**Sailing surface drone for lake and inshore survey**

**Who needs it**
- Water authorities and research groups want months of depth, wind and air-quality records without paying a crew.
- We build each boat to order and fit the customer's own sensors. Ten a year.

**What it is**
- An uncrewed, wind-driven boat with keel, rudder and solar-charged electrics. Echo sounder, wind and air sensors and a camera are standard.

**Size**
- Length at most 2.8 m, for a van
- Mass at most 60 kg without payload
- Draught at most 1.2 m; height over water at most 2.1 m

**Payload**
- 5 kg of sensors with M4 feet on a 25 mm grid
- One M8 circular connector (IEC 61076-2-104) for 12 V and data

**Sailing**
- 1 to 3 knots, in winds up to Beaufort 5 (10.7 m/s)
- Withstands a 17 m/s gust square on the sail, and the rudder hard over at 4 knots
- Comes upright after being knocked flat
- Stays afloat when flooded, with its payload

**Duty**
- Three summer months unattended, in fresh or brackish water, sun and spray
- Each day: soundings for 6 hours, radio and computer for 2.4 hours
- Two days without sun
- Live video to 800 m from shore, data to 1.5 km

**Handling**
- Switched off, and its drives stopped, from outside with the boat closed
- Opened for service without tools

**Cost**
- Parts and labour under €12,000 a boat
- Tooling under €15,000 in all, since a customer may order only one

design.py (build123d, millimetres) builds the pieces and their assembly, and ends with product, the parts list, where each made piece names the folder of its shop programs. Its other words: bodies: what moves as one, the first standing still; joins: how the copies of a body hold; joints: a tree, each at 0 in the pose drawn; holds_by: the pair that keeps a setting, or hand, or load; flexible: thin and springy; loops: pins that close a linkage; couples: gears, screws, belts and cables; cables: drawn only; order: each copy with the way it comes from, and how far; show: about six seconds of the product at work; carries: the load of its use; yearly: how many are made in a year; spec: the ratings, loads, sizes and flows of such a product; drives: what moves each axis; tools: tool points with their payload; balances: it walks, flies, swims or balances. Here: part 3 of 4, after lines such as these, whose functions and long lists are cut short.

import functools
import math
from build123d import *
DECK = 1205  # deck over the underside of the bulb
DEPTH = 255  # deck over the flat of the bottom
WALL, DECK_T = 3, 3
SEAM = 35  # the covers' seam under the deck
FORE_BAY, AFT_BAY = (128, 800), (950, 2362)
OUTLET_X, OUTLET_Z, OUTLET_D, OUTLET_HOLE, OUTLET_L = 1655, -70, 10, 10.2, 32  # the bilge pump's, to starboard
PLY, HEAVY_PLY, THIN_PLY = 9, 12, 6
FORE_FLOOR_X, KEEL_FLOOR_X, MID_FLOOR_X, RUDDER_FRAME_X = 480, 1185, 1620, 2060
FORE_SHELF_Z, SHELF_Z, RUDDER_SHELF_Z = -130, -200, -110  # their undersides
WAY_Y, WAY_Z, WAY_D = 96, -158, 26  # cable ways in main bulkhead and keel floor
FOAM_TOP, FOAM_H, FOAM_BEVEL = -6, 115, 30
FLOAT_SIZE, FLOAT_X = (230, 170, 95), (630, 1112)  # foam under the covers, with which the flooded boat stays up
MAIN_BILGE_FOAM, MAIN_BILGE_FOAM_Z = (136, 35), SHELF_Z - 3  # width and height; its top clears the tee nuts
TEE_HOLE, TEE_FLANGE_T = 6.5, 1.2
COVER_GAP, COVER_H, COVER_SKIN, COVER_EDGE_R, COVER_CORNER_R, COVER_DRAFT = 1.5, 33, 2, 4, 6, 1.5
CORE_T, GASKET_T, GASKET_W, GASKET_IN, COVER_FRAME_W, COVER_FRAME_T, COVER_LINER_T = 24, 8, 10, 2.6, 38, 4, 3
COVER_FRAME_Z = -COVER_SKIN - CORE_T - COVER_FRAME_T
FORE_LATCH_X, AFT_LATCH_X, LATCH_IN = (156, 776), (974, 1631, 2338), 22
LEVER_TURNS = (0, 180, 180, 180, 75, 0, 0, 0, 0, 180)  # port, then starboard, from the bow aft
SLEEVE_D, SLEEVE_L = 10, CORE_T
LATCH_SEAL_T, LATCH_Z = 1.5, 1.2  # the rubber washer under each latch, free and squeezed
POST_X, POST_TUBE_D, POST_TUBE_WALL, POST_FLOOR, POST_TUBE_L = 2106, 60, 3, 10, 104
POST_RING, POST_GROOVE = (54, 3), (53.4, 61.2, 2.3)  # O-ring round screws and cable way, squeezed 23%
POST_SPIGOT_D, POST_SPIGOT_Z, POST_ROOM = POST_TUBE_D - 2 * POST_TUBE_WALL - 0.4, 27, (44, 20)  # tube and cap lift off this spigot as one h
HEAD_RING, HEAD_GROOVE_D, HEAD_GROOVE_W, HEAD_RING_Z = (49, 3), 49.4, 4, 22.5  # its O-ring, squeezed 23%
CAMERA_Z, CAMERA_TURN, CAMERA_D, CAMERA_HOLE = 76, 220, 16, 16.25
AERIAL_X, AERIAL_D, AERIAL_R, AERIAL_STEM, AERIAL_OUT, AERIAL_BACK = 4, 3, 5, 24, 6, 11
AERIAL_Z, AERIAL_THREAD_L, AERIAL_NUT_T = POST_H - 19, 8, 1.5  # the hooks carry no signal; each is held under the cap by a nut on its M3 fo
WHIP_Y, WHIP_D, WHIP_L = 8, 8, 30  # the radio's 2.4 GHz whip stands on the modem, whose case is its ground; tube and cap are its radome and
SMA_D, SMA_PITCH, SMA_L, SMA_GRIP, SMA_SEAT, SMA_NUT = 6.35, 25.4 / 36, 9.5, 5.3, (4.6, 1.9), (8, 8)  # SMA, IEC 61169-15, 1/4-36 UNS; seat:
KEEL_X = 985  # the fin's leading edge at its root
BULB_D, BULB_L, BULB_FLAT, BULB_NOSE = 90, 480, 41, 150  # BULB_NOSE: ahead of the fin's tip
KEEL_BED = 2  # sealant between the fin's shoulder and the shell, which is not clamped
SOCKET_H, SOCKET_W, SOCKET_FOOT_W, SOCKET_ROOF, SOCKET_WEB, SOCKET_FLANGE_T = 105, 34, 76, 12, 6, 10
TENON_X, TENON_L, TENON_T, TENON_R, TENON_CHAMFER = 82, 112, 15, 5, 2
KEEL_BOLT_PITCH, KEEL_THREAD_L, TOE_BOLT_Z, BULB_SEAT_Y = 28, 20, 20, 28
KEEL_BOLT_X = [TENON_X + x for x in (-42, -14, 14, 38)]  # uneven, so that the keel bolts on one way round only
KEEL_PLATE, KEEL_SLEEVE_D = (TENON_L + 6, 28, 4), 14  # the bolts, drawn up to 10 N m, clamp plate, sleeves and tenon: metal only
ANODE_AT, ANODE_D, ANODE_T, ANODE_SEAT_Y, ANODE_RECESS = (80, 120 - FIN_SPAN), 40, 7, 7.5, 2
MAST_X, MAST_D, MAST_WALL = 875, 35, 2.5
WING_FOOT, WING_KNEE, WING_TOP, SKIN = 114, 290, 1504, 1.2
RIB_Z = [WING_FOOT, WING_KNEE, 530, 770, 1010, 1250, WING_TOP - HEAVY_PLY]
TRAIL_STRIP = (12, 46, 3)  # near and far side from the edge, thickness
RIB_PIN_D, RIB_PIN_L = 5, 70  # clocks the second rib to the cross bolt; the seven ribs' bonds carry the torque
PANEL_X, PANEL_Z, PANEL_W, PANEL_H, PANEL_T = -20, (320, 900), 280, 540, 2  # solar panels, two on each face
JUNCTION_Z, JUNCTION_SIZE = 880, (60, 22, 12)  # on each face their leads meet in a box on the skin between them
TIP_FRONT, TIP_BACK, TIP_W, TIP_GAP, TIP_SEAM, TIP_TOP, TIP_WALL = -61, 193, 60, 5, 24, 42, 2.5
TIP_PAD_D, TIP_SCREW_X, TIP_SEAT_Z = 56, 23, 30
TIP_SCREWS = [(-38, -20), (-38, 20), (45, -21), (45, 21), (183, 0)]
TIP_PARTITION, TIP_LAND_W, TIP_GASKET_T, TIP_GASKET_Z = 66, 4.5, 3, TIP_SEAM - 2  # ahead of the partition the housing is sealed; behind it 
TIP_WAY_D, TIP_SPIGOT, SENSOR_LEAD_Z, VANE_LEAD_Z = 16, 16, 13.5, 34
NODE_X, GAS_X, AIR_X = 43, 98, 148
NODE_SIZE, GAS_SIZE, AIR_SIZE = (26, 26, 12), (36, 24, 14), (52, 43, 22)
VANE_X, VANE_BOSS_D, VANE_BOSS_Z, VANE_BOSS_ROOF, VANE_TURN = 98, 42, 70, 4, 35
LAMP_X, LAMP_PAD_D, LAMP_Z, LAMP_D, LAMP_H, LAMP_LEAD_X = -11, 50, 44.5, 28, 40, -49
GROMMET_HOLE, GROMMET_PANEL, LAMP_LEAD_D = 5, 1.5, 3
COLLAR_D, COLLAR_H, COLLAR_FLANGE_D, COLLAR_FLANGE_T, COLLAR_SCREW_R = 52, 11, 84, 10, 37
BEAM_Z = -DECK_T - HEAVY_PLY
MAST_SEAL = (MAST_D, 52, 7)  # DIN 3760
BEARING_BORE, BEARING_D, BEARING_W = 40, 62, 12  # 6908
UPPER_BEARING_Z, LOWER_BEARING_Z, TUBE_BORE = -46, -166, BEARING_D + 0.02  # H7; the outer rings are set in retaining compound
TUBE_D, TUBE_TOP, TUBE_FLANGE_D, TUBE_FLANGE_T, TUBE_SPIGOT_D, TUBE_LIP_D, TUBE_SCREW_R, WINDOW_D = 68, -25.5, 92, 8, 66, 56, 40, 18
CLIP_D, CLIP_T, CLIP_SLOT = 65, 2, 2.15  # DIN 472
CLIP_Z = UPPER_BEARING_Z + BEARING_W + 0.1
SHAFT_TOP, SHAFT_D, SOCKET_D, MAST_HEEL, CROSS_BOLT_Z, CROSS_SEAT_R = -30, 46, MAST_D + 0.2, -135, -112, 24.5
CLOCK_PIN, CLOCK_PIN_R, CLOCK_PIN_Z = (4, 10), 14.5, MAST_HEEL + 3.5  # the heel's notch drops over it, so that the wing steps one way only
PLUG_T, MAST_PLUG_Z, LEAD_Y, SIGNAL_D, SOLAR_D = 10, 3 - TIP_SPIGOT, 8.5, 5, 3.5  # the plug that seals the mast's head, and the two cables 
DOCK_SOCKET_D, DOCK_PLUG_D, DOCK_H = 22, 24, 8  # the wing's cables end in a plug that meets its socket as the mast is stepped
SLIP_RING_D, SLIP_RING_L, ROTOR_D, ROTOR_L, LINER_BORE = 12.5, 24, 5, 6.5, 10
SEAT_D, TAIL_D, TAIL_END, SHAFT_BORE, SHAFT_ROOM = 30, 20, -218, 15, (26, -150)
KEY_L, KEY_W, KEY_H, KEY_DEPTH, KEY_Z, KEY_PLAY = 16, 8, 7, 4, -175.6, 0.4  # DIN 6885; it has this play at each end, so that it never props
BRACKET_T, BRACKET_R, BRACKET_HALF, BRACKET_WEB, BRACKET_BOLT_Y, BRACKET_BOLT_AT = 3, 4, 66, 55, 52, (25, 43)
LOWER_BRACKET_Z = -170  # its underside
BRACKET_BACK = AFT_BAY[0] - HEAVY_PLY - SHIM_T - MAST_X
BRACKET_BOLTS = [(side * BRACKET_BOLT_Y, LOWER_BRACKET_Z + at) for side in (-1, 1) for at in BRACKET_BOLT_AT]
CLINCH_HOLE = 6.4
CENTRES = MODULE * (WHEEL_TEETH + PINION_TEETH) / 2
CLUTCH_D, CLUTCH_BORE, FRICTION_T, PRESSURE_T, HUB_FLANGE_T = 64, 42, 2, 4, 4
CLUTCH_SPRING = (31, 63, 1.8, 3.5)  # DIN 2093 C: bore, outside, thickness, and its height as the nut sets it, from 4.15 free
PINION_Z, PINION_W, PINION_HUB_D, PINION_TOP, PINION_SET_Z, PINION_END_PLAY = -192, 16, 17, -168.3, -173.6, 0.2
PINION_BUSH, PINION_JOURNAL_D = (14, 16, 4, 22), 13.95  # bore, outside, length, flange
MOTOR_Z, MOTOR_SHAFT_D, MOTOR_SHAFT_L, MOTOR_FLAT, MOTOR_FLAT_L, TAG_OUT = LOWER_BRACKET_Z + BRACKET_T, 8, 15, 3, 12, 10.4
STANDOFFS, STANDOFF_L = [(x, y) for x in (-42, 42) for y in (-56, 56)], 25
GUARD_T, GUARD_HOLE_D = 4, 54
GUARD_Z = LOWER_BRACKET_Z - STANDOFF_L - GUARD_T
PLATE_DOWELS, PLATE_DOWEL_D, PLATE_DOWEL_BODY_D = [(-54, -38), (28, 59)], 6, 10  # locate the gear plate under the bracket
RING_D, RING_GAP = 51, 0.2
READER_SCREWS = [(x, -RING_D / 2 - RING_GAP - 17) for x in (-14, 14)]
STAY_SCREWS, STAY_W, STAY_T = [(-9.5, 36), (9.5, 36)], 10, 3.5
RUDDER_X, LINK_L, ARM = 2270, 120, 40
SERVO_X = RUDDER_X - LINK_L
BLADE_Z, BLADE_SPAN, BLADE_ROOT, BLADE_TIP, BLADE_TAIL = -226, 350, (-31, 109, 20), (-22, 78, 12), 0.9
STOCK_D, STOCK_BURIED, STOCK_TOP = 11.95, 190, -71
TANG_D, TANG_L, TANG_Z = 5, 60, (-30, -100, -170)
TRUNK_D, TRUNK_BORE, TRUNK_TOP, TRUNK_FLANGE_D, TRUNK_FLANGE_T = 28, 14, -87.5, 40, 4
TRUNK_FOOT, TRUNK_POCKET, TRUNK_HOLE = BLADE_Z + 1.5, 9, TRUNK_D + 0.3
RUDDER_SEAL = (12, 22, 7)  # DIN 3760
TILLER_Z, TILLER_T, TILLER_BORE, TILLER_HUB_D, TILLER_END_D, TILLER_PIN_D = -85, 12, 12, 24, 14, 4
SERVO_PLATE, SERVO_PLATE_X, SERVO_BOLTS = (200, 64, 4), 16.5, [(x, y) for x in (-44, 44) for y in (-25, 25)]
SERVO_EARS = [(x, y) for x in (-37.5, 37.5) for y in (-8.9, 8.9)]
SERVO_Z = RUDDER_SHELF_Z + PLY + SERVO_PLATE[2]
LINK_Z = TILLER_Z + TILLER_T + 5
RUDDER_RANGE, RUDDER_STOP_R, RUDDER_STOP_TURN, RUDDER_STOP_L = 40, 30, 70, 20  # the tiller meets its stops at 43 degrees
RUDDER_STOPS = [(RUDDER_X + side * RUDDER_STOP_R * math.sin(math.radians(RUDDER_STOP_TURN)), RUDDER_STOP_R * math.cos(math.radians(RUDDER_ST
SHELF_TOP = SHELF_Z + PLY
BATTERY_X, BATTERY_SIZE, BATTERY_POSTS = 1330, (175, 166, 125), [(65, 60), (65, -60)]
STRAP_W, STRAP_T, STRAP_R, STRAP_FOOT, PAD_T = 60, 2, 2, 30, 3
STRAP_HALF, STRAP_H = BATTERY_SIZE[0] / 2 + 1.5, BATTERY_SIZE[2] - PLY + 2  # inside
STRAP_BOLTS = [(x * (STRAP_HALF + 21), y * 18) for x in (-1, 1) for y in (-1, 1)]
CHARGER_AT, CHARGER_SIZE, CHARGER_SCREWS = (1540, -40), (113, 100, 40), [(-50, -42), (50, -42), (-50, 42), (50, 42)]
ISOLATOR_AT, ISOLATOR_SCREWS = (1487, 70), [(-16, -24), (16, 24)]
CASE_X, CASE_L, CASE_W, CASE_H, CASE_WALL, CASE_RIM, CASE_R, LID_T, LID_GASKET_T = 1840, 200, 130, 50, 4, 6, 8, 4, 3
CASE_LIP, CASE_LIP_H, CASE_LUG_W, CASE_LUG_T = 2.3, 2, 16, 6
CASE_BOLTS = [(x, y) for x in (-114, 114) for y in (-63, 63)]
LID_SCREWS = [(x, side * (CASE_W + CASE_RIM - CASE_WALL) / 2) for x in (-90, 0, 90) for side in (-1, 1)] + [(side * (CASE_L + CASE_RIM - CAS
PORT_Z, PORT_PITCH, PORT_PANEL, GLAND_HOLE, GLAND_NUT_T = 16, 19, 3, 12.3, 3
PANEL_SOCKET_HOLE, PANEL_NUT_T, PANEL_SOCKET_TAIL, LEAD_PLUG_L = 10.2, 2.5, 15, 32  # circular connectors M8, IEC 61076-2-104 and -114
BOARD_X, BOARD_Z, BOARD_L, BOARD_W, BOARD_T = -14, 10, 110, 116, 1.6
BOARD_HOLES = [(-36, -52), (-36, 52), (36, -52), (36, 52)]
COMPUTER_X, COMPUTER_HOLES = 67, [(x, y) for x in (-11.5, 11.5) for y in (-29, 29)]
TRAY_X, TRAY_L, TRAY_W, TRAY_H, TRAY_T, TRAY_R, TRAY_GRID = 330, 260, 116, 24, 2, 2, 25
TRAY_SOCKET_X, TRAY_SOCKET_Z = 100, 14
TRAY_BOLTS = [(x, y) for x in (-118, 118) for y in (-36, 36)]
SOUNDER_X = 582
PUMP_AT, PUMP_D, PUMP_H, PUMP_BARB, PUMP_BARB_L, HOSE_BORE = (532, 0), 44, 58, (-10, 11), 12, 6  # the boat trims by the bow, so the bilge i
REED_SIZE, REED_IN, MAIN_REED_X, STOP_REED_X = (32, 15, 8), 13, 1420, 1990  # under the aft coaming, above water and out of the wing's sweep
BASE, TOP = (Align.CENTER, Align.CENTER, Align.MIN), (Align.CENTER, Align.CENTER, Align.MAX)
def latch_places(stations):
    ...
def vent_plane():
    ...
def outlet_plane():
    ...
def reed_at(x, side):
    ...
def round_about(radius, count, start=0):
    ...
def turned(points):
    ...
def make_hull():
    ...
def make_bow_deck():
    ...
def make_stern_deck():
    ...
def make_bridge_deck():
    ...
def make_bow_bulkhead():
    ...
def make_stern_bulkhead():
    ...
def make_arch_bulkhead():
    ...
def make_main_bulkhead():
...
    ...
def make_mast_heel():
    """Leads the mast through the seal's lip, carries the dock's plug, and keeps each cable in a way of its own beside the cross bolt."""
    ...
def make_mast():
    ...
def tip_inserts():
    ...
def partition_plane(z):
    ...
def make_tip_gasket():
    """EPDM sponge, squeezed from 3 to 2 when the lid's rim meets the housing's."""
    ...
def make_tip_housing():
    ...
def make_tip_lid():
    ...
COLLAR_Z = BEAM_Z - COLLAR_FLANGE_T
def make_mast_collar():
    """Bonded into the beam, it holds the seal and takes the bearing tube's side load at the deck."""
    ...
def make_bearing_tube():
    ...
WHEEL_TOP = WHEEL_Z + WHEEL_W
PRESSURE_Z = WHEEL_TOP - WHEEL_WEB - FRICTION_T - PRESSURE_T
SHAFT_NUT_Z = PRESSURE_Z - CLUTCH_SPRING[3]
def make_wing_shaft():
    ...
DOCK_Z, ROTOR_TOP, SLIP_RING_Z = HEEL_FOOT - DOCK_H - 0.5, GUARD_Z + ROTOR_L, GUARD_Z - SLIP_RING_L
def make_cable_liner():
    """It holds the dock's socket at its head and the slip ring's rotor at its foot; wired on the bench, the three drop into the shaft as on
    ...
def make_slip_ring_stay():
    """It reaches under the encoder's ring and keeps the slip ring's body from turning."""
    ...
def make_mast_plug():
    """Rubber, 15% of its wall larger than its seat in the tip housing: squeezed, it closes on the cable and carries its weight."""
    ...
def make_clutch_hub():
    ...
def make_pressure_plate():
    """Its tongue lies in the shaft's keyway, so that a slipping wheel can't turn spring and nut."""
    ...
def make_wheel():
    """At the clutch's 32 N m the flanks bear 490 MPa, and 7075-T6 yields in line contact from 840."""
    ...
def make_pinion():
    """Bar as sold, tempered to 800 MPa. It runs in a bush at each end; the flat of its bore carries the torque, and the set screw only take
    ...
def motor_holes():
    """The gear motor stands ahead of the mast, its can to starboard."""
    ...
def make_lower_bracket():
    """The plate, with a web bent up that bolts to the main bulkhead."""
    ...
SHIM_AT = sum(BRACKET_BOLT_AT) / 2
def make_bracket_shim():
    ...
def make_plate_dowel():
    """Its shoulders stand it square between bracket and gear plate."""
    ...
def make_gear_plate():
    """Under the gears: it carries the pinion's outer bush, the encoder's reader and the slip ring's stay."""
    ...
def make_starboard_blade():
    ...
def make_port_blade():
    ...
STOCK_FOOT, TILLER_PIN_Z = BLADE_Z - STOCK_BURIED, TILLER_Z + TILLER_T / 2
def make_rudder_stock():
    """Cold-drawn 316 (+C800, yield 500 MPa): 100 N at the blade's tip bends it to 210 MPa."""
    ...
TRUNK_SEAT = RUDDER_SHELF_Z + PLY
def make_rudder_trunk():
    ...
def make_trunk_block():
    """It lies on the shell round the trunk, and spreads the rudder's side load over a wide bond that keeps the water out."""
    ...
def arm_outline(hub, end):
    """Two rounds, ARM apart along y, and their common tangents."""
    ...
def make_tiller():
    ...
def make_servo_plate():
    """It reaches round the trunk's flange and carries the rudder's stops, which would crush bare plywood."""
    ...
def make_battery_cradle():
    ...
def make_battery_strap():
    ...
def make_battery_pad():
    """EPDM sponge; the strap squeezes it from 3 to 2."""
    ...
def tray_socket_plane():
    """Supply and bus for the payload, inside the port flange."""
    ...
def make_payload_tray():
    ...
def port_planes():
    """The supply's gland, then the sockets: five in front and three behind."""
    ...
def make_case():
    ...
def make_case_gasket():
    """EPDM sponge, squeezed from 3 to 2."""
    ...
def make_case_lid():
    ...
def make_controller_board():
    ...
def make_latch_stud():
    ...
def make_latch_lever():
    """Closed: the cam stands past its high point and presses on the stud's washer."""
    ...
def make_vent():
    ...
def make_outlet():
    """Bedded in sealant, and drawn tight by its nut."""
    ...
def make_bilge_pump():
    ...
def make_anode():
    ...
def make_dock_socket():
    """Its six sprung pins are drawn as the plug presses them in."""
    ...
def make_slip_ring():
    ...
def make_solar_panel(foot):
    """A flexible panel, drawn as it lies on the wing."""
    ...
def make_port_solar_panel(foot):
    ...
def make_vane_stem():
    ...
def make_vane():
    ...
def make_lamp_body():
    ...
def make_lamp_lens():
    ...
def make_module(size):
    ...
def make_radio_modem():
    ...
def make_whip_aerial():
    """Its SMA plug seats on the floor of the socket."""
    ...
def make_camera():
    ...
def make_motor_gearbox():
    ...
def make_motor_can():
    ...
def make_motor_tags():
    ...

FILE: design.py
def make_motor_shaft():
    with BuildPart() as shaft:
        add(turned([(0, -33), (MOTOR_SHAFT_D, -33, 0.4), (MOTOR_SHAFT_D, MOTOR_SHAFT_L, 0.4), (0, MOTOR_SHAFT_L)]))
        with Locations((MOTOR_FLAT, 0, MOTOR_SHAFT_L)):
            Box(MOTOR_SHAFT_D, MOTOR_SHAFT_D, MOTOR_FLAT_L, align=(Align.MIN, Align.CENTER, Align.MAX), mode=Mode.SUBTRACT)
    return shaft.part


def make_encoder_ring():
    with BuildPart() as ring:
        add(turned([(TAIL_D, 0, 0.5), (RING_D, 0), (RING_D, 10), (32, 10), (32, 18, 0.5), (TAIL_D, 18)]))
        for way in ((1, 0, 0), (0, 1, 0)):
            with Locations(Plane((0, 0, 14), z_dir=way)):
                Cylinder(2, 20, align=BASE, mode=Mode.SUBTRACT)
    return ring.part


def make_encoder_reader():
    face = RING_D / 2 + RING_GAP
    with BuildPart() as reader:
        with Locations((face, 0)):
            Box(25, 35, 10, align=(Align.MIN, Align.CENTER, Align.MIN))
        fillet(reader.edges().filter_by(Axis.Z), 1.5)
        with Locations((face + 17, -14, 10), (face + 17, 14, 10)):
            CounterBoreHole(1.7, 2.9, 3.2)
        with Locations(Plane((face + 25, 0, 5), z_dir=(1, 0, 0))):
            Cylinder(3.4, 4, align=BASE)
    return reader.part


def make_servo_case():
    with BuildPart() as case:
        with Locations((SERVO_PLATE_X, 0, -41)):
            Box(66, 30, 56, align=BASE)
        fillet(case.edges().filter_by(Axis.Z), 1.5)
        with BuildSketch():
            with Locations((SERVO_PLATE_X, 0)):
                RectangleRounded(83, 30, 2.4)
                with Locations(*SERVO_EARS):
                    Circle(2.3, mode=Mode.SUBTRACT)
        extrude(amount=4)
        with Locations((0, 0, 15)):
            Cylinder(9, 2, align=BASE)
            Cylinder(4.05, 12, mode=Mode.SUBTRACT)
    return case.part


def make_servo_horn():
    """The output spline with its aluminium horn."""
    top = TILLER_Z + TILLER_T - SERVO_Z
    with BuildPart() as horn:
        extrude(Pos(Z=top) * arm_outline(16, 11), -6)
        add(turned([(0, 9.1), (8, 9.1), (8, top), (7, top), (7, top + 2, 0.6), (0, top + 2)]))
        with Locations((0, ARM)):
            Hole(2.5)
    return horn.part


def make_rod_end():
    with BuildPart() as body:
        Cylinder(8, 6)
        with Locations(Plane.YZ):
            add(turned([(0, 6), (9, 6), (9, 27, 0.4), (5, 27), (5, 16), (0, 16)]))
        Sphere(5.6, mode=Mode.SUBTRACT)
    return body.part


def make_rod_end_ball():
    with BuildPart() as ball:
        Sphere(5.55)
        Box(12, 12, 8, mode=Mode.INTERSECT)
        Hole(2.5)
    return ball.part


def make_battery():
    with BuildPart() as battery:
        add(make_module(BATTERY_SIZE))
        with Locations(*[(x, y, BATTERY_SIZE[2]) for x, y in BATTERY_POSTS]):
            Cylinder(7, 3, align=BASE)
            with Locations((0, 0, 3)):
                Hole(2.5, 10)
    return battery.part


def make_terminal_lug(length, height):
    """A ring tongue with its barrel along +x; the longer one holds the battery's fuse."""
    with BuildPart() as lug:
        with Locations((2, 0)):
            Box(16, 11, 1.2, align=BASE)
        with Locations((8, 0)):
            Box(length - 8, height + 2, height, align=(Align.MIN, Align.CENTER, Align.MIN))
        Hole(2.65)
    return lug.part


def make_charger():
    length, width, height = CHARGER_SIZE
    with BuildPart() as charger:
        add(make_module((length, width, 8)))
        add(make_module((length - 24, width, height)))
        with Locations(*[(x, y, 8) for x, y in CHARGER_SCREWS]):
            CounterSinkHole(2, 3.6, counter_sink_angle=90)
    return charger.part


def make_isolator():
    """A magnet held to the hull's side, at its reed, works it, so no cover need come off."""
    with BuildPart() as isolator:
        add(make_module((44, 60, 8)))
        add(make_module((36, 36, 22)))
        with Locations(*[(x, y, 8) for x, y in ISOLATOR_SCREWS]):
            CounterSinkHole(2, 3.6, counter_sink_angle=90)
    return isolator.part


def make_computer():
    with BuildPart() as computer:
        with BuildSketch():
            RectangleRounded(30, 65, 3)
        extrude(amount=1.4)
        with Locations((2, 4)):
            Box(14, 14, 2.8, align=BASE)
        with Locations((-11.5, 0)):
            Box(5, 50, 9, align=BASE)
        with Locations(*COMPUTER_HOLES):
            Hole(1.35)
    return computer.part


def make_sounder():
    return turned([(0, 0), (48, 0), (48, 5), (42, 6), (42, 30, 3), (10, 30), (10, 36), (0, 36)])


# ---------------------------------------------------------------- standard parts

HEADS = {3: (5.5, 5.7, 2.5, 2), 4: (7, 7.6, 3, 2.5), 5: (8.5, 9.5, 4, 3), 8: (13, 14, 6, 5)}  # cap head, button head, their keys


def keyed(points, key, top, depth):
    with BuildPart() as screw:
        add(turned(points))
        with BuildSketch(Plane.XY.offset(top)):
            RegularPolygon(key / 2, 6, major_radius=False)
        extrude(amount=-depth, mode=Mode.SUBTRACT)
    return screw.part


def make_cap_screw(d, length):
    return keyed([(0, -length), (d, -length, 0.12 * d), (d, 0), (HEADS[d][0], 0), (HEADS[d][0], d, 0.1 * d), (0, d)], HEADS[d][2], d, 0.55 * d)


def make_button_screw(d, length):
    head = HEADS[d][1]
    return keyed([(0, -length), (d, -length, 0.12 * d), (d, 0), (head, 0), (head, 0.08 * d), (0.9 * head, 0.22 * d), (0.7 * head, 0.42 * d), (0.42 * head, 0.55 * d), (0, 0.55 * d)], HEADS[d][3], 0.55 * d, 0.4 * d)


def make_set_screw(d, length):
    return keyed([(0, -length), (d, -length, 0.12 * d), (d, 0), (0, 0)], d / 2, 0, d / 2)


def make_wood_screw(d, length):
    return keyed([(0, -length), (d, 1.2 * d - length), (d, -d / 2), (2 * d, 0), (0, 0)], 0.7 * d, 0, 0.35 * d)


def make_tapping_screw(d, length):
    return keyed([(0, -length), (d, 0.8 * d - length), (d, 0), (1.9 * d, 0), (1.9 * d, 0.8 * d, 0.3 * d), (0, 0.8 * d)], 0.7 * d, 0.8 * d, 0.5 * d)


def make_ring(bore, outside, height):
    """A washer, sleeve or insert that stands on z = 0."""
    return turned([(bore, 0), (outside, 0), (outside, height), (bore, height)])


def make_pin(d, length):
    return turned([(0, 0), (d, 0, 0.1 * d), (d, length, 0.1 * d), (0, length)])


def make_nut(d, across, height):
    with BuildPart() as nut:
        with BuildSketch():
            RegularPolygon(across / 2, 6, major_radius=False)
            Circle(d / 2, mode=Mode.SUBTRACT)
        extrude(amount=height)
    return nut.part


def make_clinch_nut():
    return turned([(5, -0.9), (CLINCH_HOLE, -0.9), (CLINCH_HOLE, 0), (8.7, 0), (8.7, 2), (5, 2)])


def make_tee_nut():
    """Its four prongs, which are driven into the wood, are left undrawn like threads."""
    return turned([(5, TEE_FLANGE_T - 8), (TEE_HOLE, TEE_FLANGE_T - 8, 0.3), (TEE_HOLE, 0), (17, 0), (17, TEE_FLANGE_T), (5, TEE_FLANGE_T)])


def make_shaft_nut():
    with BuildPart() as nut:
        add(turned([(SEAT_D, 0), (38, 0), (45, 1.5), (45, 7, 0.4), (SEAT_D, 7)]))
        with PolarLocations(22.5, 4):
            Box(4, 5, 14, mode=Mode.SUBTRACT)
    return nut.part


def make_disc_spring(bore, outside, thickness, height):
    """As fitted; its rim stands on z = 0."""
    return turned([(outside, 0), (outside, thickness), (bore, height), (bore, height - thickness)])


def make_bearing_inner():
    return turned([(BEARING_BORE, 0, 0.6), (47, 0), (47, BEARING_W), (BEARING_BORE, BEARING_W, 0.6)])


def make_bearing_outer():
    return turned([(47.1, 0.6), (55, 0.6), (55, 0), (BEARING_D, 0, 0.6), (BEARING_D, BEARING_W, 0.6), (55, BEARING_W), (55, BEARING_W - 0.6), (47.1, BEARING_W - 0.6)])


def make_circlip():
    with BuildPart() as clip:
        with BuildSketch():
            Circle(CLIP_D / 2)
            with Locations((0, -1.1)):
                Circle(CLIP_D / 2 - 4.4, mode=Mode.SUBTRACT)
            with Locations((0, -CLIP_D / 2 + 4.4)):
                Rectangle(18, 5.8)
                Rectangle(8.1, 12, mode=Mode.SUBTRACT)
                with Locations((-6.5, 0.4), (6.5, 0.4)):
                    Circle(1.25, mode=Mode.SUBTRACT)
            Circle(CLIP_D / 2, mode=Mode.INTERSECT)
        extrude(amount=CLIP_T)
    return clip.part

def make_lip_seal(bore, outside, width):
    """Its open side and lip face +z."""
    return turned([(bore + 3, 0), (outside, 0, 0.5), (outside, width, 0.5), (outside - 2.6, width), (outside - 2.6, 2), (bore + 4.5, 2), (bore + 4.5, width - 0.4), (bore + 3, width - 0.4), (bore - 0.1, 0.72 * width), (bore + 2.8, 2)])


def make_bush(bore, outside, length, flange):
    return turned([(bore, 1 - length), (outside, 1 - length, 0.5), (outside, 0), (flange, 0), (flange, 1), (bore, 1, 0.3)])


def make_grommet():
    return turned([(LAMP_LEAD_D, -GROMMET_PANEL - 1.5), (8, -GROMMET_PANEL - 1.5, 0.6), (8, -GROMMET_PANEL), (GROMMET_HOLE, -GROMMET_PANEL), (GROMMET_HOLE, 0), (8, 0), (8, 1.5, 0.6), (LAMP_LEAD_D, 1.5)])


def make_key():
    with BuildPart() as key:
        with BuildSketch():
            SlotOverall(KEY_L, KEY_W)
        extrude(amount=KEY_H)
    return key.part


def make_panel_socket():
    return turned([(0, -PANEL_SOCKET_TAIL), (5, -PANEL_SOCKET_TAIL), (5, -12), (10, -12, 0.4), (10, 0), (13, 0), (13, 3, 0.4), (8, 3), (8, -4), (0, -4)])


def make_lead_plug():
    """Coupling screw and moulded grip."""
    return turned([(0, -3.5), (8, -3.5, 0.5), (8, 3), (10, 3, 0.4), (10, 22), (7, LEAD_PLUG_L), (0, LEAD_PLUG_L)])


def make_gland():
    with BuildPart() as gland:
        add(make_nut(7, 15, 3.5))
        add(turned([(7, -8), (12, -8, 0.7), (12, 5.5), (16.7, 5.5), (16.7, 16), (15.9, 17.2), (12, 22), (7, 22)]))
    return gland.part


# ---------------------------------------------------------------- assembly

TIP_FLOOR = TIP_GAP + TIP_WALL
LID_Z = CASE_H + CASE_LIP_H
BATTERY_POST_Z = SHELF_TOP + BATTERY_SIZE[2] + 3
MODEM_X, MODEM_SIZE = 12.5, (9, 26, 46)
AERIAL_NUT_Z = POST_FLOOR + POST_TUBE_L - AERIAL_NUT_T

if __name__ == "__main__":
    boat = Pos(Z=DECK)
    at = lambda x=0, y=0, z=0: boat * Pos(x, y, z)
    across = lambda x: boat * Location(Plane.YZ.offset(x))
    under, facing_aft, facing_forward = Rot(X=180), Rot(Y=90), Rot(Y=-90)
    mast, post, keel, bulb = at(MAST_X), at(POST_X), at(KEEL_X, 0, -DEPTH), Pos(KEEL_X - bulb_x(0), 0, BULB_D / 2)
    fin, outlet = keel * Pos(Z=-KEEL_BED), boat * Location(outlet_plane())
    tip, rudder, case = at(MAST_X, 0, WING_TOP), at(RUDDER_X), at(CASE_X, 0, SHELF_TOP)
    modem = post * Rot(Z=CAMERA_TURN - 180) * Pos(MODEM_X, 0, POST_ROOM[1])
    motor = mast * Pos(-CENTRES, 0, MOTOR_Z) * Rot(Z=-90) * under
    encoder = mast * Pos(Z=GUARD_Z) * Rot(Z=-90) * under
    servo_plate = at(SERVO_X + SERVO_PLATE_X, 0, TRUNK_SEAT)
    link_ends = [at(SERVO_X, ARM, LINK_Z), at(RUDDER_X, ARM, LINK_Z) * Rot(Z=180)]
    latches = latch_places(FORE_LATCH_X + AFT_LATCH_X)
    ports, tray_port = [case * Location(plane) for plane in port_planes()], at(TRAY_X, 0, FORE_SHELF_Z + PLY) * Location(tray_socket_plane())
    supply_port, encoder_port, sounder_port, motor_port, pump_port, mast_port, radio_port, stop_port, servo_port = ports

    tee_nut, clinch_nut, sleeve = make_tee_nut(), make_clinch_nut(), make_ring(5.3, SLEEVE_D, SLEEVE_L)
    latch_stud, latch_lever, latch_seal, cover_stop, block, aerial = make_latch_stud(), make_latch_lever(), make_latch_seal(), make_cover_stop(), make_buoyancy_block(), make_aerial()
    panel_socket, panel_nut, lead_plug, grommet, reed, junction_box = make_panel_socket(), make_nut(10, 12, PANEL_NUT_T), make_lead_plug(), make_grommet(), make_module(REED_SIZE), make_module(JUNCTION_SIZE)
    large_washer, rudder_stop, keel_sleeve, friction_ring = make_ring(5.3, 15, 1), make_ring(5.3, SLEEVE_D, RUDDER_STOP_L), make_ring(8.4, KEEL_SLEEVE_D, SOCKET_ROOF), make_ring(CLUTCH_BORE, CLUTCH_D, FRICTION_T)
    float_block, anode, pinion_bush, dowel = make_float(), make_anode(), make_bush(*PINION_BUSH), make_plate_dowel()
    bearing_inner, bearing_outer, rudder_bush = make_bearing_inner(), make_bearing_outer(), make_bush(12, TRUNK_BORE, 12, 20)
    rod_end, rod_end_ball, standoff, tang = make_rod_end(), make_rod_end_ball(), make_nut(4, 7, STANDOFF_L), make_pin(TANG_D, TANG_L)
    cap_m3x10, cap_m3x12, cap_m4x12, cap_m5x20, cap_m8x35, cap_m8x50 = make_cap_screw(3, 10), make_cap_screw(3, 12), make_cap_screw(4, 12), make_cap_screw(5, 20), make_cap_screw(8, 35), make_cap_screw(8, 50)
    button_m3x6, button_m3x8, button_m4x8, button_m4x12, button_m5x10 = make_button_screw(3, 6), make_button_screw(3, 8), make_button_screw(4, 8), make_button_screw(4, 12), make_button_screw(5, 10)
    button_m5x12, button_m5x16, button_m5x20, button_m5x35, button_m5x40 = [make_button_screw(5, length) for length in (12, 16, 20, 35, 40)]
    wood_3x16, wood_35x16, wood_35x20, tapping_22x6, set_m4x6 = make_wood_screw(3, 16), make_wood_screw(3.5, 16), make_wood_screw(3.5, 20), make_tapping_screw(2.2, 6.5), make_set_screw(4, 6)
    tapping_29x13, nut_m3 = make_tapping_screw(2.9, 13), make_nut(3, 5.5, AERIAL_NUT_T)
    washer_m5, seal_m8, nut_m5, insert_m3, insert_m4, insert_m5 = make_ring(5.3, 10, 1), make_ring(8.7, 14, 1), make_nut(5, 8, 2.5), *[turned([(d, 0), (d + 1, 0), (d + 1, -h), (d, -h)]) for d, h in ((3, 4), (4, 6), (5, 8))]

    assembly = Compound(children=[
        boat * make_hull(),  # Hull-1
        at(z=-DECK_T) * make_bow_deck(),  # Bow deck-1
        at(z=-DECK_T) * make_bridge_deck(),  # Bridge deck-1
        at(z=-DECK_T) * make_stern_deck(),  # Stern deck-1
        boat * Location(vent_plane()) * make_vent(),  # Vent-1
        outlet * make_outlet(),  # Outlet-1
        outlet * Pos(Z=-WALL) * under * make_nut(OUTLET_D, 16, 5),  # Outlet nut-1
        across(FORE_BAY[0] - PLY) * make_bow_bulkhead(),  # Bow bulkhead-1
        across(FORE_BAY[1]) * make_arch_bulkhead(),  # Arch bulkhead-1
        across(AFT_BAY[0] - HEAVY_PLY) * make_main_bulkhead(),  # Main bulkhead-1
        across(AFT_BAY[1]) * make_stern_bulkhead(),  # Stern bulkhead-1
        across(FORE_FLOOR_X) * make_fore_floor(),  # Fore floor-1
        across(KEEL_FLOOR_X) * make_keel_floor(),  # Keel floor-1
        across(MID_FLOOR_X) * make_mid_floor(),  # Mid floor-1
        across(RUDDER_FRAME_X) * make_rudder_frame(),  # Rudder frame-1
        at(z=-SEAM - PLY) * make_fore_coaming(),  # Fore coaming-1
        at(z=-SEAM - PLY) * make_aft_coaming(),  # Aft coaming-1
        at(z=BEAM_Z) * make_mast_beam(),  # Mast beam-1
        at(z=FORE_SHELF_Z) * make_fore_shelf(),  # Fore shelf-1
        at(z=SHELF_Z) * make_main_shelf(),  # Main shelf-1
        at(z=RUDDER_SHELF_Z) * make_rudder_shelf(),  # Rudder shelf-1
        at(FORE_BAY[0] - PLY, 0, FOAM_TOP) * Rot(Z=180) * block,  # Buoyancy block-1
        at(AFT_BAY[1] + PLY, 0, FOAM_TOP) * block,  # Buoyancy block-2
        boat * make_fore_bilge_foam(),  # Fore bilge foam-1
        at((KEEL_FLOOR_X + PLY + MID_FLOOR_X) / 2, 0, MAIN_BILGE_FOAM_Z) * make_main_bilge_foam(),  # Main bilge foam-1
        *[at(x, y, -SEAM - PLY) * under * tee_nut for x, y in latches],  # Tee nut
        *[at(x, y, FORE_SHELF_Z) * under * tee_nut for x, y in moved(TRAY_BOLTS, TRAY_X)],  # Tee nut
        *[at(x, y, SHELF_Z) * under * tee_nut for x, y in moved(STRAP_BOLTS, BATTERY_X) + moved(CASE_BOLTS, CASE_X)],  # Tee nut
        *[at(x, y, RUDDER_SHELF_Z) * under * tee_nut for x, y in moved(SERVO_BOLTS, SERVO_X + SERVO_PLATE_X) + RUDDER_STOPS],  # Tee nut

        at(z=-SEAM) * make_fore_gasket(),  # Fore gasket-1
        at(z=-SEAM) * make_aft_gasket(),  # Aft gasket-1
        boat * make_fore_cover(),  # Fore cover-1
        boat * make_aft_cover(),  # Aft cover-1
        at(z=-COVER_SKIN - CORE_T) * make_fore_core(),  # Fore core-1
        at(z=-COVER_SKIN - COVER_LINER_T) * make_fore_cover_liner(),  # Fore cover liner-1
        at(z=-COVER_SKIN - CORE_T) * make_aft_core(),  # Aft core-1
        at(z=COVER_FRAME_Z) * make_fore_cover_frame(),  # Fore cover frame-1
        at(z=COVER_FRAME_Z) * make_aft_cover_frame(),  # Aft cover frame-1
        *[at(x, 0, -COVER_SKIN - CORE_T) * float_block for x in FLOAT_X],  # Float
        at(z=-COVER_SKIN - CORE_T) * make_aft_float(),  # Aft float-1
        *[at(x, y, -COVER_SKIN - CORE_T) * sleeve for x, y in latches + post_screws()],  # Cover sleeve
        *[at(x, y, -SEAM) * cover_stop for x, y in latches],  # Cover stop
        *[at(x, y) * latch_seal for x, y in latches],  # Latch seal
        *[at(x, y, LATCH_Z) * Rot(Z=turn) * latch_stud for (x, y), turn in zip(latches, LEVER_TURNS)],  # Latch stud
        *[at(x, y, LATCH_Z) * Rot(Z=turn) * latch_lever for (x, y), turn in zip(latches, LEVER_TURNS)],  # Latch lever

        post * Pos(Z=POST_GROOVE[2] - POST_RING[1] / 2) * Torus(sum(POST_RING) / 2, POST_RING[1] / 2),  # Post seal-1
        post * make_post_base(),  # Post base-1
        post * make_post_plug(),  # Post plug-1
        post * Pos(Z=HEAD_RING_Z) * Torus(sum(HEAD_RING) / 2, HEAD_RING[1] / 2),  # Head seal-1
        *[post * Location(plane) * tapping_29x13 for plane in head_screw_planes()],  # Head screw
        post * make_post_tube(),  # Post tube-1
        post * make_post_cap(),  # Post cap-1
        post * Location(camera_plane()) * make_camera(),  # Camera-1
        modem * make_radio_modem(),  # Radio modem-1
        modem * Pos(0, WHIP_Y, MODEM_SIZE[2] + SMA_L - SMA_GRIP) * make_whip_aerial(),  # Whip aerial-1
        *[post * Rot(Z=turn) * Pos(AERIAL_X, 0, AERIAL_Z) * aerial for turn in (0, 180)],  # Aerial
        *[post * Pos(x, 0, AERIAL_NUT_Z) * Rot(Z=30) * nut_m3 for x in (AERIAL_X, -AERIAL_X)],  # Aerial nut
        *[at(x, y) * under * insert_m5 for x, y in post_screws()],  # Post insert
        *[at(x, y, COVER_FRAME_Z) * under * large_washer for x, y in post_screws()],  # Post washer
        *[at(x, y, COVER_FRAME_Z - 1) * under * button_m5x40 for x, y in post_screws()],  # Post screw

        keel * Pos(Z=WALL) * make_keel_socket(),  # Keel socket-1
        fin * make_fin(),  # Fin-1
        *[fin * Location(plane) * anode for plane in anode_planes()],  # Anode
        *[fin * Location(plane.offset(ANODE_T - ANODE_RECESS)) * button_m5x12 for plane in anode_planes()],  # Anode screw
        bulb * make_port_bulb(),  # Port bulb-1
        bulb * make_starboard_bulb(),  # Starboard bulb-1
        *[keel * Pos(x, 0, WALL + SOCKET_H - SOCKET_ROOF) * keel_sleeve for x in KEEL_BOLT_X],  # Keel sleeve
        keel * Pos(TENON_X, 0, WALL + SOCKET_H) * make_keel_plate(),  # Keel plate-1
        *[keel * Pos(x, 0, WALL + SOCKET_H + KEEL_PLATE[2]) * seal_m8 for x in KEEL_BOLT_X],  # Keel bolt seal
        *[keel * Pos(x, 0, WALL + SOCKET_H + KEEL_PLATE[2] + 1) * cap_m8x35 for x in KEEL_BOLT_X],  # Keel bolt
        *[bulb * Pos(x, -BULB_SEAT_Y, z) * Rot(X=90) * cap_m8x50 for x, z in bulb_bolts()],  # Bulb bolt

        mast * make_mast_collar(),  # Mast collar-1
        mast * Pos(Z=COLLAR_Z + 0.5) * make_lip_seal(*MAST_SEAL),  # Mast seal-1
        *[mast * Pos(x, y, COLLAR_Z) * under * wood_35x20 for x, y in round_about(COLLAR_SCREW_R, 4, 45)],  # Collar screw
        mast * make_bearing_tube(),  # Bearing tube-1
        mast * make_wing_shaft(),  # Wing shaft-1
        mast * Pos(CLOCK_PIN_R, 0, CLOCK_PIN_Z) * facing_aft * make_pin(*CLOCK_PIN),  # Clocking pin-1
        *[mast * Pos(Z=z) * bearing_inner for z in (UPPER_BEARING_Z, LOWER_BEARING_Z)],  # Bearing inner ring
        *[mast * Pos(Z=z) * bearing_outer for z in (UPPER_BEARING_Z, LOWER_BEARING_Z)],  # Bearing outer ring
        mast * Pos(Z=CLIP_Z) * make_circlip(),  # Circlip-1
        mast * Pos(Z=LOWER_BRACKET_Z) * make_lower_bracket(),  # Lower bracket-1
        *[mast * Pos(BRACKET_BACK - BRACKET_T, y, z) * facing_forward * clinch_nut for y, z in BRACKET_BOLTS],  # Clinch nut
        across(MAST_X + BRACKET_BACK) * Pos(Y=LOWER_BRACKET_Z + SHIM_AT) * make_bracket_shim(),  # Bracket shim-1
        *[at(AFT_BAY[0], y, z) * facing_aft * large_washer for y, z in BRACKET_BOLTS],  # Bracket washer
        *[at(AFT_BAY[0] + 1, y, z) * facing_aft * cap_m5x20 for y, z in BRACKET_BOLTS],  # Bracket bolt
        *[mast * Pos(x, y, LOWER_BRACKET_Z) * under * button_m5x10 for x, y in round_about(TUBE_SCREW_R, 4, 45)],  # Tube screw
        motor * make_motor_gearbox(),  # Wing motor gearbox-1
        motor * make_motor_can(),  # Wing motor-1
        motor * make_motor_tags(),  # Wing motor tags-1
        motor * make_motor_shaft(),  # Wing motor shaft-1
        *[mast * Pos(x, y, LOWER_BRACKET_Z) * under * button_m4x8 for x, y in motor_holes()],  # Motor screw
        mast * Pos(-CENTRES) * Rot(Z=-90) * make_pinion(),  # Pinion-1
        mast * Pos(-CENTRES, -MOTOR_FLAT - 5, PINION_SET_Z) * Rot(X=90) * make_set_screw(3, 5),  # Pinion set screw-1
        mast * Rot(Z=180) * make_wheel(),  # Wheel-1
        mast * Rot(Z=180) * make_clutch_hub(),  # Clutch hub-1
        *[mast * Pos(Z=z) * friction_ring for z in (WHEEL_TOP, PRESSURE_Z + PRESSURE_T)],  # Friction ring
        mast * Pos(Z=PRESSURE_Z) * Rot(Z=180) * make_pressure_plate(),  # Pressure plate-1
        mast * Pos(Z=PRESSURE_Z) * under * make_disc_spring(*CLUTCH_SPRING),  # Clutch spring-1
        mast * Pos(KEY_DEPTH - SEAT_D / 2, 0, KEY_Z) * facing_forward * make_key(),  # Key-1
        mast * Pos(Z=SHAFT_NUT_Z) * under * make_shaft_nut(),  # Shaft nut-1
        *[mast * Pos(x, y, GUARD_Z + GUARD_T) * standoff for x, y in STANDOFFS],  # Standoff
        *[mast * Pos(x, y, MOTOR_Z) * cap_m4x12 for x, y in STANDOFFS],  # Standoff screw
        *[mast * Pos(x, y, GUARD_Z) * under * cap_m4x12 for x, y in STANDOFFS],  # Standoff screw
        mast * Pos(Z=GUARD_Z) * make_gear_plate(),  # Gear plate-1
        *[mast * Pos(x, y, GUARD_Z + GUARD_T) * dowel for x, y in PLATE_DOWELS],  # Plate dowel
        mast * Pos(-CENTRES, 0, LOWER_BRACKET_Z) * under * pinion_bush,  # Pinion bush-1
        mast * Pos(-CENTRES, 0, GUARD_Z + GUARD_T) * pinion_bush,  # Pinion bush-2
        encoder * make_encoder_ring(),  # Encoder ring-1
        encoder * make_encoder_reader(),  # Encoder reader-1
        *[encoder * Rot(Z=turn) * Pos(TAIL_D / 2 + 6, 0, 14) * facing_aft * set_m4x6 for turn in (0, 90)],  # Ring set screw
        *[mast * Pos(x, y, GUARD_Z - 6.8) * under * cap_m3x10 for x, y in READER_SCREWS],  # Reader screw
        mast * Pos(-CROSS_SEAT_R, 0, CROSS_BOLT_Z) * facing_forward * make_button_screw(8, 50),  # Cross bolt-1
        mast * make_cable_liner(),  # Cable liner-1
        mast * Pos(Z=DOCK_Z) * make_dock_socket(),  # Dock socket-1
        mast * Pos(Z=SLIP_RING_Z) * make_slip_ring(),  # Slip ring-1
        mast * Pos(Z=SLIP_RING_Z + 4) * make_pin(ROTOR_D, ROTOR_TOP - SLIP_RING_Z - 4),  # Slip ring rotor-1
        mast * make_slip_ring_stay(),  # Slip ring stay-1
        *[mast * Pos(x, y, GUARD_Z - STAY_T) * under * button_m3x8 for x, y in STAY_SCREWS],  # Stay screw

        mast * make_mast(),  # Mast-1
        mast * make_mast_heel(),  # Mast heel-1
        mast * Pos(Z=HEEL_FOOT) * make_pin(DOCK_PLUG_D, DOCK_H),  # Dock plug-1
        tip * Pos(Z=MAST_PLUG_Z) * make_mast_plug(),  # Mast plug-1
        mast * Pos(-RIB_PIN_L / 2, 0, RIB_PIN_Z) * facing_aft * make_pin(RIB_PIN_D, RIB_PIN_L),  # Rib pin-1
        mast * Pos(Z=RIB_Z[0]) * make_rib(0),  # Root rib-1
        mast * Pos(Z=RIB_Z[1]) * make_rib(1),  # Second rib-1
        mast * Pos(Z=RIB_Z[2]) * make_rib(2),  # Third rib-1
        mast * Pos(Z=RIB_Z[3]) * make_rib(3),  # Fourth rib-1
        mast * Pos(Z=RIB_Z[4]) * make_rib(4),  # Fifth rib-1
        mast * Pos(Z=RIB_Z[5]) * make_rib(5),  # Sixth rib-1
        mast * Pos(Z=RIB_Z[6]) * make_rib(6),  # Tip rib-1
        mast * make_leading_strip(),  # Leading strip-1
        mast * Pos(Y=TRAIL_STRIP[2] / 2) * Rot(X=90) * make_trailing_strip(),  # Trailing strip-1
        mast * make_port_skin(),  # Port skin-1
        mast * make_starboard_skin(),  # Starboard skin-1
        mast * make_solar_panel(PANEL_Z[0]),  # Lower solar panel-1
        mast * make_solar_panel(PANEL_Z[1]),  # Upper solar panel-1
        mast * make_port_solar_panel(PANEL_Z[0]),  # Port lower solar panel-1
        mast * make_port_solar_panel(PANEL_Z[1]),  # Port upper solar panel-1
        *[mast * Location(junction_plane(side)) * junction_box for side in (1, -1)],  # Junction box
        mast * Pos(0, MAST_BORE / 2, JUNCTION_Z) * Rot(X=-90) * make_conduit(),  # Conduit-1
        tip * make_tip_housing(),  # Tip housing-1
        tip * Pos(Z=TIP_GASKET_Z) * make_tip_gasket(),  # Tip gasket-1
        tip * make_tip_lid(),  # Tip lid-1
        *[tip * Pos(x, 0, TIP_FLOOR) * wood_3x16 for x in (-TIP_SCREW_X, TIP_SCREW_X)],  # Tip screw
        *[tip * Pos(place) * insert_m3 for place in tip_inserts()],  # Tip insert
        *[tip * Pos(x, y, TIP_SEAT_Z) * cap_m3x12 for x, y in TIP_SCREWS],  # Tip lid screw
        tip * Pos(NODE_X, 0, TIP_FLOOR) * make_module(NODE_SIZE),  # Navigation node-1
        tip * Pos(GAS_X, 0, TIP_FLOOR) * make_module(GAS_SIZE),  # Gas sensor-1
        tip * Pos(AIR_X, 0, TIP_FLOOR) * make_module(AIR_SIZE),  # Air sensor-1
        tip * Pos(LAMP_LEAD_X, 0, TIP_TOP) * grommet,  # Grommet-1
        tip * Location(partition_plane(VANE_LEAD_Z)) * grommet,  # Grommet-2
        tip * Location(partition_plane(SENSOR_LEAD_Z)) * grommet,  # Grommet-3
        tip * Pos(LAMP_X, 0, LAMP_Z) * make_lamp_body(),  # Lamp-1
        tip * Pos(LAMP_X, 0, LAMP_Z + LAMP_H) * make_lamp_lens(),  # Lamp lens-1
        tip * Pos(LAMP_X, 0, TIP_TOP - TIP_WALL) * under * make_ring(8.4, 16, 1.6),  # Lamp washer-1
        tip * Pos(LAMP_X, 0, TIP_TOP - TIP_WALL - 1.6) * under * make_nut(8, 13, 4),  # Lamp nut-1
        tip * Pos(VANE_X, 0, VANE_BOSS_Z) * make_vane_stem(),  # Vane stem-1
        tip * Pos(VANE_X, 0, VANE_BOSS_Z) * Rot(Z=VANE_TURN) * make_vane(),  # Vane-1
        tip * Pos(VANE_X, 0, VANE_BOSS_Z - VANE_BOSS_ROOF - 6) * make_nut(12, 18, 6),  # Vane nut-1

        rudder * make_rudder_trunk(),  # Rudder trunk-1
        rudder * make_trunk_block(),  # Trunk block-1
        rudder * Pos(Z=TRUNK_TOP - TRUNK_POCKET) * rudder_bush,  # Rudder bush-1
        rudder * Pos(Z=TRUNK_FOOT) * under * rudder_bush,  # Rudder bush-2
        rudder * Pos(Z=TRUNK_TOP - 0.5) * under * make_lip_seal(*RUDDER_SEAL),  # Rudder seal-1
        rudder * make_rudder_stock(),  # Rudder stock-1
        *[rudder * Pos(-STOCK_D / 2 + 0.3, 0, BLADE_Z + z) * facing_aft * tang for z in TANG_Z],  # Tang
        rudder * Pos(Z=BLADE_Z) * make_port_blade(),  # Port blade-1
        rudder * Pos(Z=BLADE_Z) * make_starboard_blade(),  # Starboard blade-1
        rudder * Pos(Z=TRUNK_TOP) * make_ring(13, 24, 2.5),  # Thrust washer-1
        rudder * Pos(Z=TILLER_Z) * make_tiller(),  # Tiller-1
        rudder * Pos(-TILLER_HUB_D / 2, 0, TILLER_PIN_Z) * facing_aft * make_ring(2.4, TILLER_PIN_D, TILLER_HUB_D),  # Tiller pin-1
        *[at(x, y, SERVO_Z) * rudder_stop for x, y in RUDDER_STOPS],  # Rudder stop
        *[at(x, y, SERVO_Z + RUDDER_STOP_L) * button_m5x35 for x, y in RUDDER_STOPS],  # Rudder stop screw
        servo_plate * make_servo_plate(),  # Servo plate-1
        *[servo_plate * Pos(x, y, SERVO_PLATE[2]) * button_m5x12 for x, y in SERVO_BOLTS],  # Servo plate screw
        at(SERVO_X, 0, SERVO_Z) * make_servo_case(),  # Servo-1
        at(SERVO_X, 0, SERVO_Z) * make_servo_horn(),  # Servo horn-1

        *[servo_plate * Pos(x, y, SERVO_PLATE[2] + 4) * button_m4x8 for x, y in SERVO_EARS],  # Servo screw
        *[end * Pos(Z=-5) * washer_m5 for end in link_ends],  # Link washer
        *[end * rod_end for end in link_ends],  # Rod end
        *[end * rod_end_ball for end in link_ends],  # Rod end ball
        *[end * Pos(Z=4) * button_m5x16 for end in link_ends],  # Link screw
        *[end * Pos(27) * facing_aft * nut_m5 for end in link_ends],  # Link nut
        link_ends[0] * Pos(LINK_L / 2 + 42.5) * facing_aft * turned([(0, 0), (5, 0), (5, -85, 0.5), (0, -85)]),  # Link rod-1

        at(BATTERY_X, 0, SHELF_TOP) * make_battery_cradle(),  # Battery cradle-1
        at(BATTERY_X, 0, SHELF_TOP) * make_battery(),  # Battery-1
        at(BATTERY_X, 0, SHELF_TOP + PLY + STRAP_H - PAD_T) * make_battery_pad(),  # Battery pad-1
        at(BATTERY_X, 0, SHELF_TOP + PLY) * make_battery_strap(),  # Battery strap-1
        *[at(x, y, SHELF_TOP + PLY + STRAP_T) * button_m5x20 for x, y in moved(STRAP_BOLTS, BATTERY_X)],  # Strap screw
        at(*moved(BATTERY_POSTS, BATTERY_X)[0], BATTERY_POST_Z) * make_terminal_lug(40, 12),  # Battery fuse-1
        at(*moved(BATTERY_POSTS, BATTERY_X)[1], BATTERY_POST_Z) * make_terminal_lug(24, 6),  # Battery lug-1
        *[at(x, y, BATTERY_POST_Z + 1.2) * button_m5x10 for x, y in moved(BATTERY_POSTS, BATTERY_X)],  # Terminal screw
        at(*CHARGER_AT, SHELF_TOP) * make_charger(),  # Charge controller-1
        at(*ISOLATOR_AT, SHELF_TOP) * make_isolator(),  # Main switch-1
        at(*reed_at(MAIN_REED_X, 1)) * under * reed,  # Main switch reed-1
        *[at(x, y, SHELF_TOP + 8) * wood_35x16 for x, y in moved(CHARGER_SCREWS, *CHARGER_AT) + moved(ISOLATOR_SCREWS, *ISOLATOR_AT)],  # Shelf screw
        case * make_case(),  # Case-1
        *[case * Pos(x, y, CASE_LUG_T) * button_m5x16 for x, y in CASE_BOLTS],  # Case screw
        supply_port * make_gland(),  # Cable gland-1
        supply_port * Pos(Z=-CASE_WALL - GLAND_NUT_T) * make_nut(12, 15, GLAND_NUT_T),  # Gland nut-1
        *[port * panel_socket for port in (sounder_port, mast_port, tray_port)],  # Panel socket
        encoder_port * panel_socket,  # Encoder socket-1
        motor_port * panel_socket,  # Motor socket-1
        pump_port * panel_socket,  # Pump socket-1
        radio_port * panel_socket,  # Radio socket-1
        stop_port * panel_socket,  # Stop socket-1
        servo_port * panel_socket,  # Servo socket-1
        *[port * Pos(Z=-PORT_PANEL - PANEL_NUT_T) * panel_nut for port in ports[1:]],  # Panel nut
        tray_port * Pos(Z=-TRAY_T - PANEL_NUT_T) * panel_nut,  # Panel nut-9
        *[port * lead_plug for port in (sounder_port, mast_port)],  # Panel plug
        encoder_port * lead_plug,  # Encoder plug-1
        motor_port * lead_plug,  # Motor plug-1
        pump_port * lead_plug,  # Pump plug-1
        radio_port * lead_plug,  # Radio plug-1
        stop_port * lead_plug,  # Stop plug-1
        servo_port * lead_plug,  # Servo plug-1
        *[case * Pos(x, y, BOARD_Z) * insert_m3 for x, y in moved(BOARD_HOLES, BOARD_X)],  # Board insert
        case * Pos(BOARD_X, 0, BOARD_Z) * make_controller_board(),  # Controller board-1
        *[case * Pos(x, y, BOARD_Z + BOARD_T) * button_m3x6 for x, y in moved(BOARD_HOLES, BOARD_X)],  # Board screw
        case * Pos(COMPUTER_X, 0, BOARD_Z) * make_computer(),  # Payload computer-1
        *[case * Pos(x, y, BOARD_Z + 1.4) * tapping_22x6 for x, y in moved(COMPUTER_HOLES, COMPUTER_X)],  # Computer screw
        *[case * Pos(x, y, CASE_H) * insert_m4 for x, y in LID_SCREWS],  # Lid insert
        case * Pos(Z=CASE_H) * make_case_gasket(),  # Case gasket-1
        case * Pos(Z=LID_Z) * make_case_lid(),  # Case lid-1
        *[case * Pos(x, y, LID_Z + LID_T) * button_m4x12 for x, y in LID_SCREWS],  # Lid screw
        at(TRAY_X, 0, FORE_SHELF_Z + PLY) * make_payload_tray(),  # Payload tray-1
        *[at(x, y, FORE_SHELF_Z + PLY + TRAY_T) * button_m5x12 for x, y in moved(TRAY_BOLTS, TRAY_X)],  # Tray screw
        at(SOUNDER_X, 0, WALL - DEPTH) * make_sounder(),  # Echo sounder-1
        at(*PUMP_AT, WALL - DEPTH) * make_bilge_pump(),  # Bilge pump-1
        at(*reed_at(STOP_REED_X, -1)) * under * reed,  # Stop switch-1
    ])


# ---------------------------------------------------------------- product


def made(finish, material, *names):
    return {name: {"folder": name.lower().replace(" ", "_"), "material": material, "finish": finish} for name in names}


def unit(name, material, finish, grams, *threads):
    return {"bought": name, "material": material, "finish": finish, "grams": grams, **({"threads": list(threads)} if threads else {})}


def thread(male, d, pitch, start, end):
    return {"male": male, "d": d, "pitch": pitch, "from": list(start), "to": list(end)}


def copies(name, last, first=1):
    return [f"{name}-{k}" for k in range(first, last + 1)]


def one(*names):
    return [f"{name}-1" for name in names]


def ends_of(leads, end):
    return [f"{port} {end}-{k}" for port, k in leads]


def joined(how, host, *others):
    return [[other, host, how] for other in others]


def way_of(plane):
    return [round(v, 3) for v in plane.z_dir]


def put(names, way=None, travel=None):
    return {"put": [names] if isinstance(names, str) else names, **({"from": list(way), "travel": travel} if way else {})}


def group(name, *steps):
    return {"group": name, "steps": list(steps)}


def on_boat(x, y, z):
    return [x, y, DECK + z]


def cable(d, finish, *corners):
    """A cable along straight runs between corners (body, x, y, z), bent round each of them."""
    points, through = [Vector(on_boat(*corner[1:])) for corner in corners], []
    ways = [(b - a).normalized() for a, b in zip(points, points[1:])]
    through.append((corners[0][0], points[0], ways[0]))
    for corner, here, before, after in zip(corners[1:], points[1:], ways, ways[1:]):
        lead = max(3.3 * d * math.tan(math.radians(before.get_angle(after)) / 2), d)
        through += [(corner[0], here - before * lead, before), (corner[0], here + after * lead, after)]
    through.append((corners[-1][0], points[-1], ways[-1]))
    return {"d": d, "finish": finish, "through": [[body, [round(v, 2) for v in point], [round(v, 3) for v in way]] for body, point, way in through]}


def in_hull(*points):
    return [("hull", *point) for point in points]


def in_wing(*points, up=0):
    return [("wing", MAST_X + x, y, up + z) for x, y, z in points]


def in_post(*points):
    """Corners given along the camera's line of sight, backward, and across it."""
    turn = math.radians(CAMERA_TURN - 180)
    return in_hull(*[(POST_X + u * math.cos(turn) - v * math.sin(turn), u * math.sin(turn) + v * math.cos(turn), z) for u, v, z in points])


def to_case(y, z, turn_x, port_y):
    """From the cable ways, past battery and charger, to its plug on the front of the case."""
    return in_hull((turn_x, y, z), (turn_x + 45, port_y, PLUG_Z), (CASE_X - CASE_L / 2 - LEAD_PLUG_L, port_y, PLUG_Z))


UP, DOWN, AFT, FORWARD, STARBOARD, PORT = (0, 0, 1), (0, 0, -1), (1, 0, 0), (-1, 0, 0), (0, 1, 0), (0, -1, 0)
PLUG_Z, BOARD_FRONT, BOARD_BACK = SHELF_TOP + PORT_Z, CASE_X + BOARD_X - BOARD_L / 2 + 7, CASE_X + BOARD_X + BOARD_L / 2 - 7  # the plugs, in their sockets
BACK_PLUG, TRAY_PLUG = CASE_X + CASE_L / 2 + LEAD_PLUG_L, (TRAY_X + TRAY_SOCKET_X, TRAY_T - TRAY_W / 2 - PANEL_SOCKET_TAIL, FORE_SHELF_Z + PLY + TRAY_SOCKET_Z)
MOTOR_X, TAG_Z, BILGE_Z, LOOP_Z = MAST_X - CENTRES, MOTOR_Z + 16.5, -240, -192
MODEM_TOP, NODE_TOP = POST_ROOM[1] + MODEM_SIZE[2], TIP_FLOOR + NODE_SIZE[2]
MAIN_REED_Y, STOP_REED_Y, REED_LEAD_Z = reed_at(MAIN_REED_X, 1)[1], reed_at(STOP_REED_X, -1)[1], -SEAM - PLY - REED_SIZE[2] / 2
PUMP_TOP, (HOSE_AT,), HOSE_END = WALL - DEPTH + PUMP_H, moved([PUMP_BARB], *PUMP_AT), outlet_plane().offset(-OUTLET_L).origin
SOLAR_WAY, SOLAR_POLE_Y = (WAY_Y - 5, WAY_Z - 5), ISOLATOR_AT[1] + 10
HOSE_WAY, SOUNDER_WAY, PUMP_WAY, PUMP_LEAD_Z = (2 - WAY_Y, WAY_Z + 7), (3 - WAY_Y, WAY_Z - 6), (WAY_Y + 3, WAY_Z + 6), -127
CORD_D = 2.5
(BOW_LATCH_X, BOW_LATCH_Y), (BRIDGE_LATCH_X, BRIDGE_LATCH_Y) = latch_places(FORE_LATCH_X)[1::2]
RIBS = ["Root rib", "Second rib", "Third rib", "Fourth rib", "Fifth rib", "Sixth rib", "Tip rib"]
FRAMES = ["Bow bulkhead", "Arch bulkhead", "Main bulkhead", "Stern bulkhead", "Fore floor", "Keel floor", "Mid floor", "Rudder frame"]
PANELS = ["Fore coaming", "Aft coaming", "Mast beam", "Fore shelf", "Main shelf", "Rudder shelf"]
LATCH, WIND_VANE, LAMP = "cam lever M5 x 46, lever 45, black", "wind vane with magnetic pickup, 360 deg, 5 V 10 mA, stem M12", "all-round LED lamp 12 V 1 W, stud M8"
WORM_MOTOR, SERVO = "worm gear motor 12 V 10 rpm, 3.5 N m, 58 x 40, shaft 8 mm", "waterproof programmable servo 12 V, 15 N m stalled, 66 x 30, with horn"
ENCODER, BEARING, ROD_END = "magnetic encoder ring and reader 51, bore 20, absolute, 5 V", "sealed stainless ball bearing 6908, 40 x 62 x 12", "stainless rod end, female M5, bore 5"
SLEEVE, LARGE_WASHER = "aluminium round spacer M5 x {}, plain, outside 10", "large washer ISO7093 M5, 15 x 1, stainless"
SLIP_RING = "capsule slip ring 12.5 x 24, 12 ways of 2 A, gold contacts"
# Ports that carry different rails are coded differently, so that no plug goes into a socket that would harm it
PORT_CODES = {"Panel": "A-coded, 4 poles, 4 A", "Encoder": "A-coded, 8 poles, 1.5 A", "Motor": "B-coded, 5 poles, 3 A", "Pump": "P-coded, 4 poles, 4 A", "Radio": "D-coded, 4 poles, 4 A", "Stop": "A-coded, 6 poles, 1.5 A", "Servo": "A-coded, 3 poles, 4 A"}
FRONT_LEADS, BACK_LEADS = [("Encoder", 1), ("Panel", 1), ("Motor", 1), ("Pump", 1), ("Panel", 2)], [("Radio", 1), ("Stop", 1), ("Servo", 1)]
STANDARD = {"Post seal": "ORING 54x3", "Head seal": "ORING 49x3", "Post insert": "INSERT M5x8", "Tip insert": "INSERT M3x4", "Board insert": "INSERT M3x4", "Lid insert": "INSERT M4x6", "Clinch nut": "CLINCH M5", "Thrust washer": "NYLON M12", "Cable gland": "GLAND M12"}
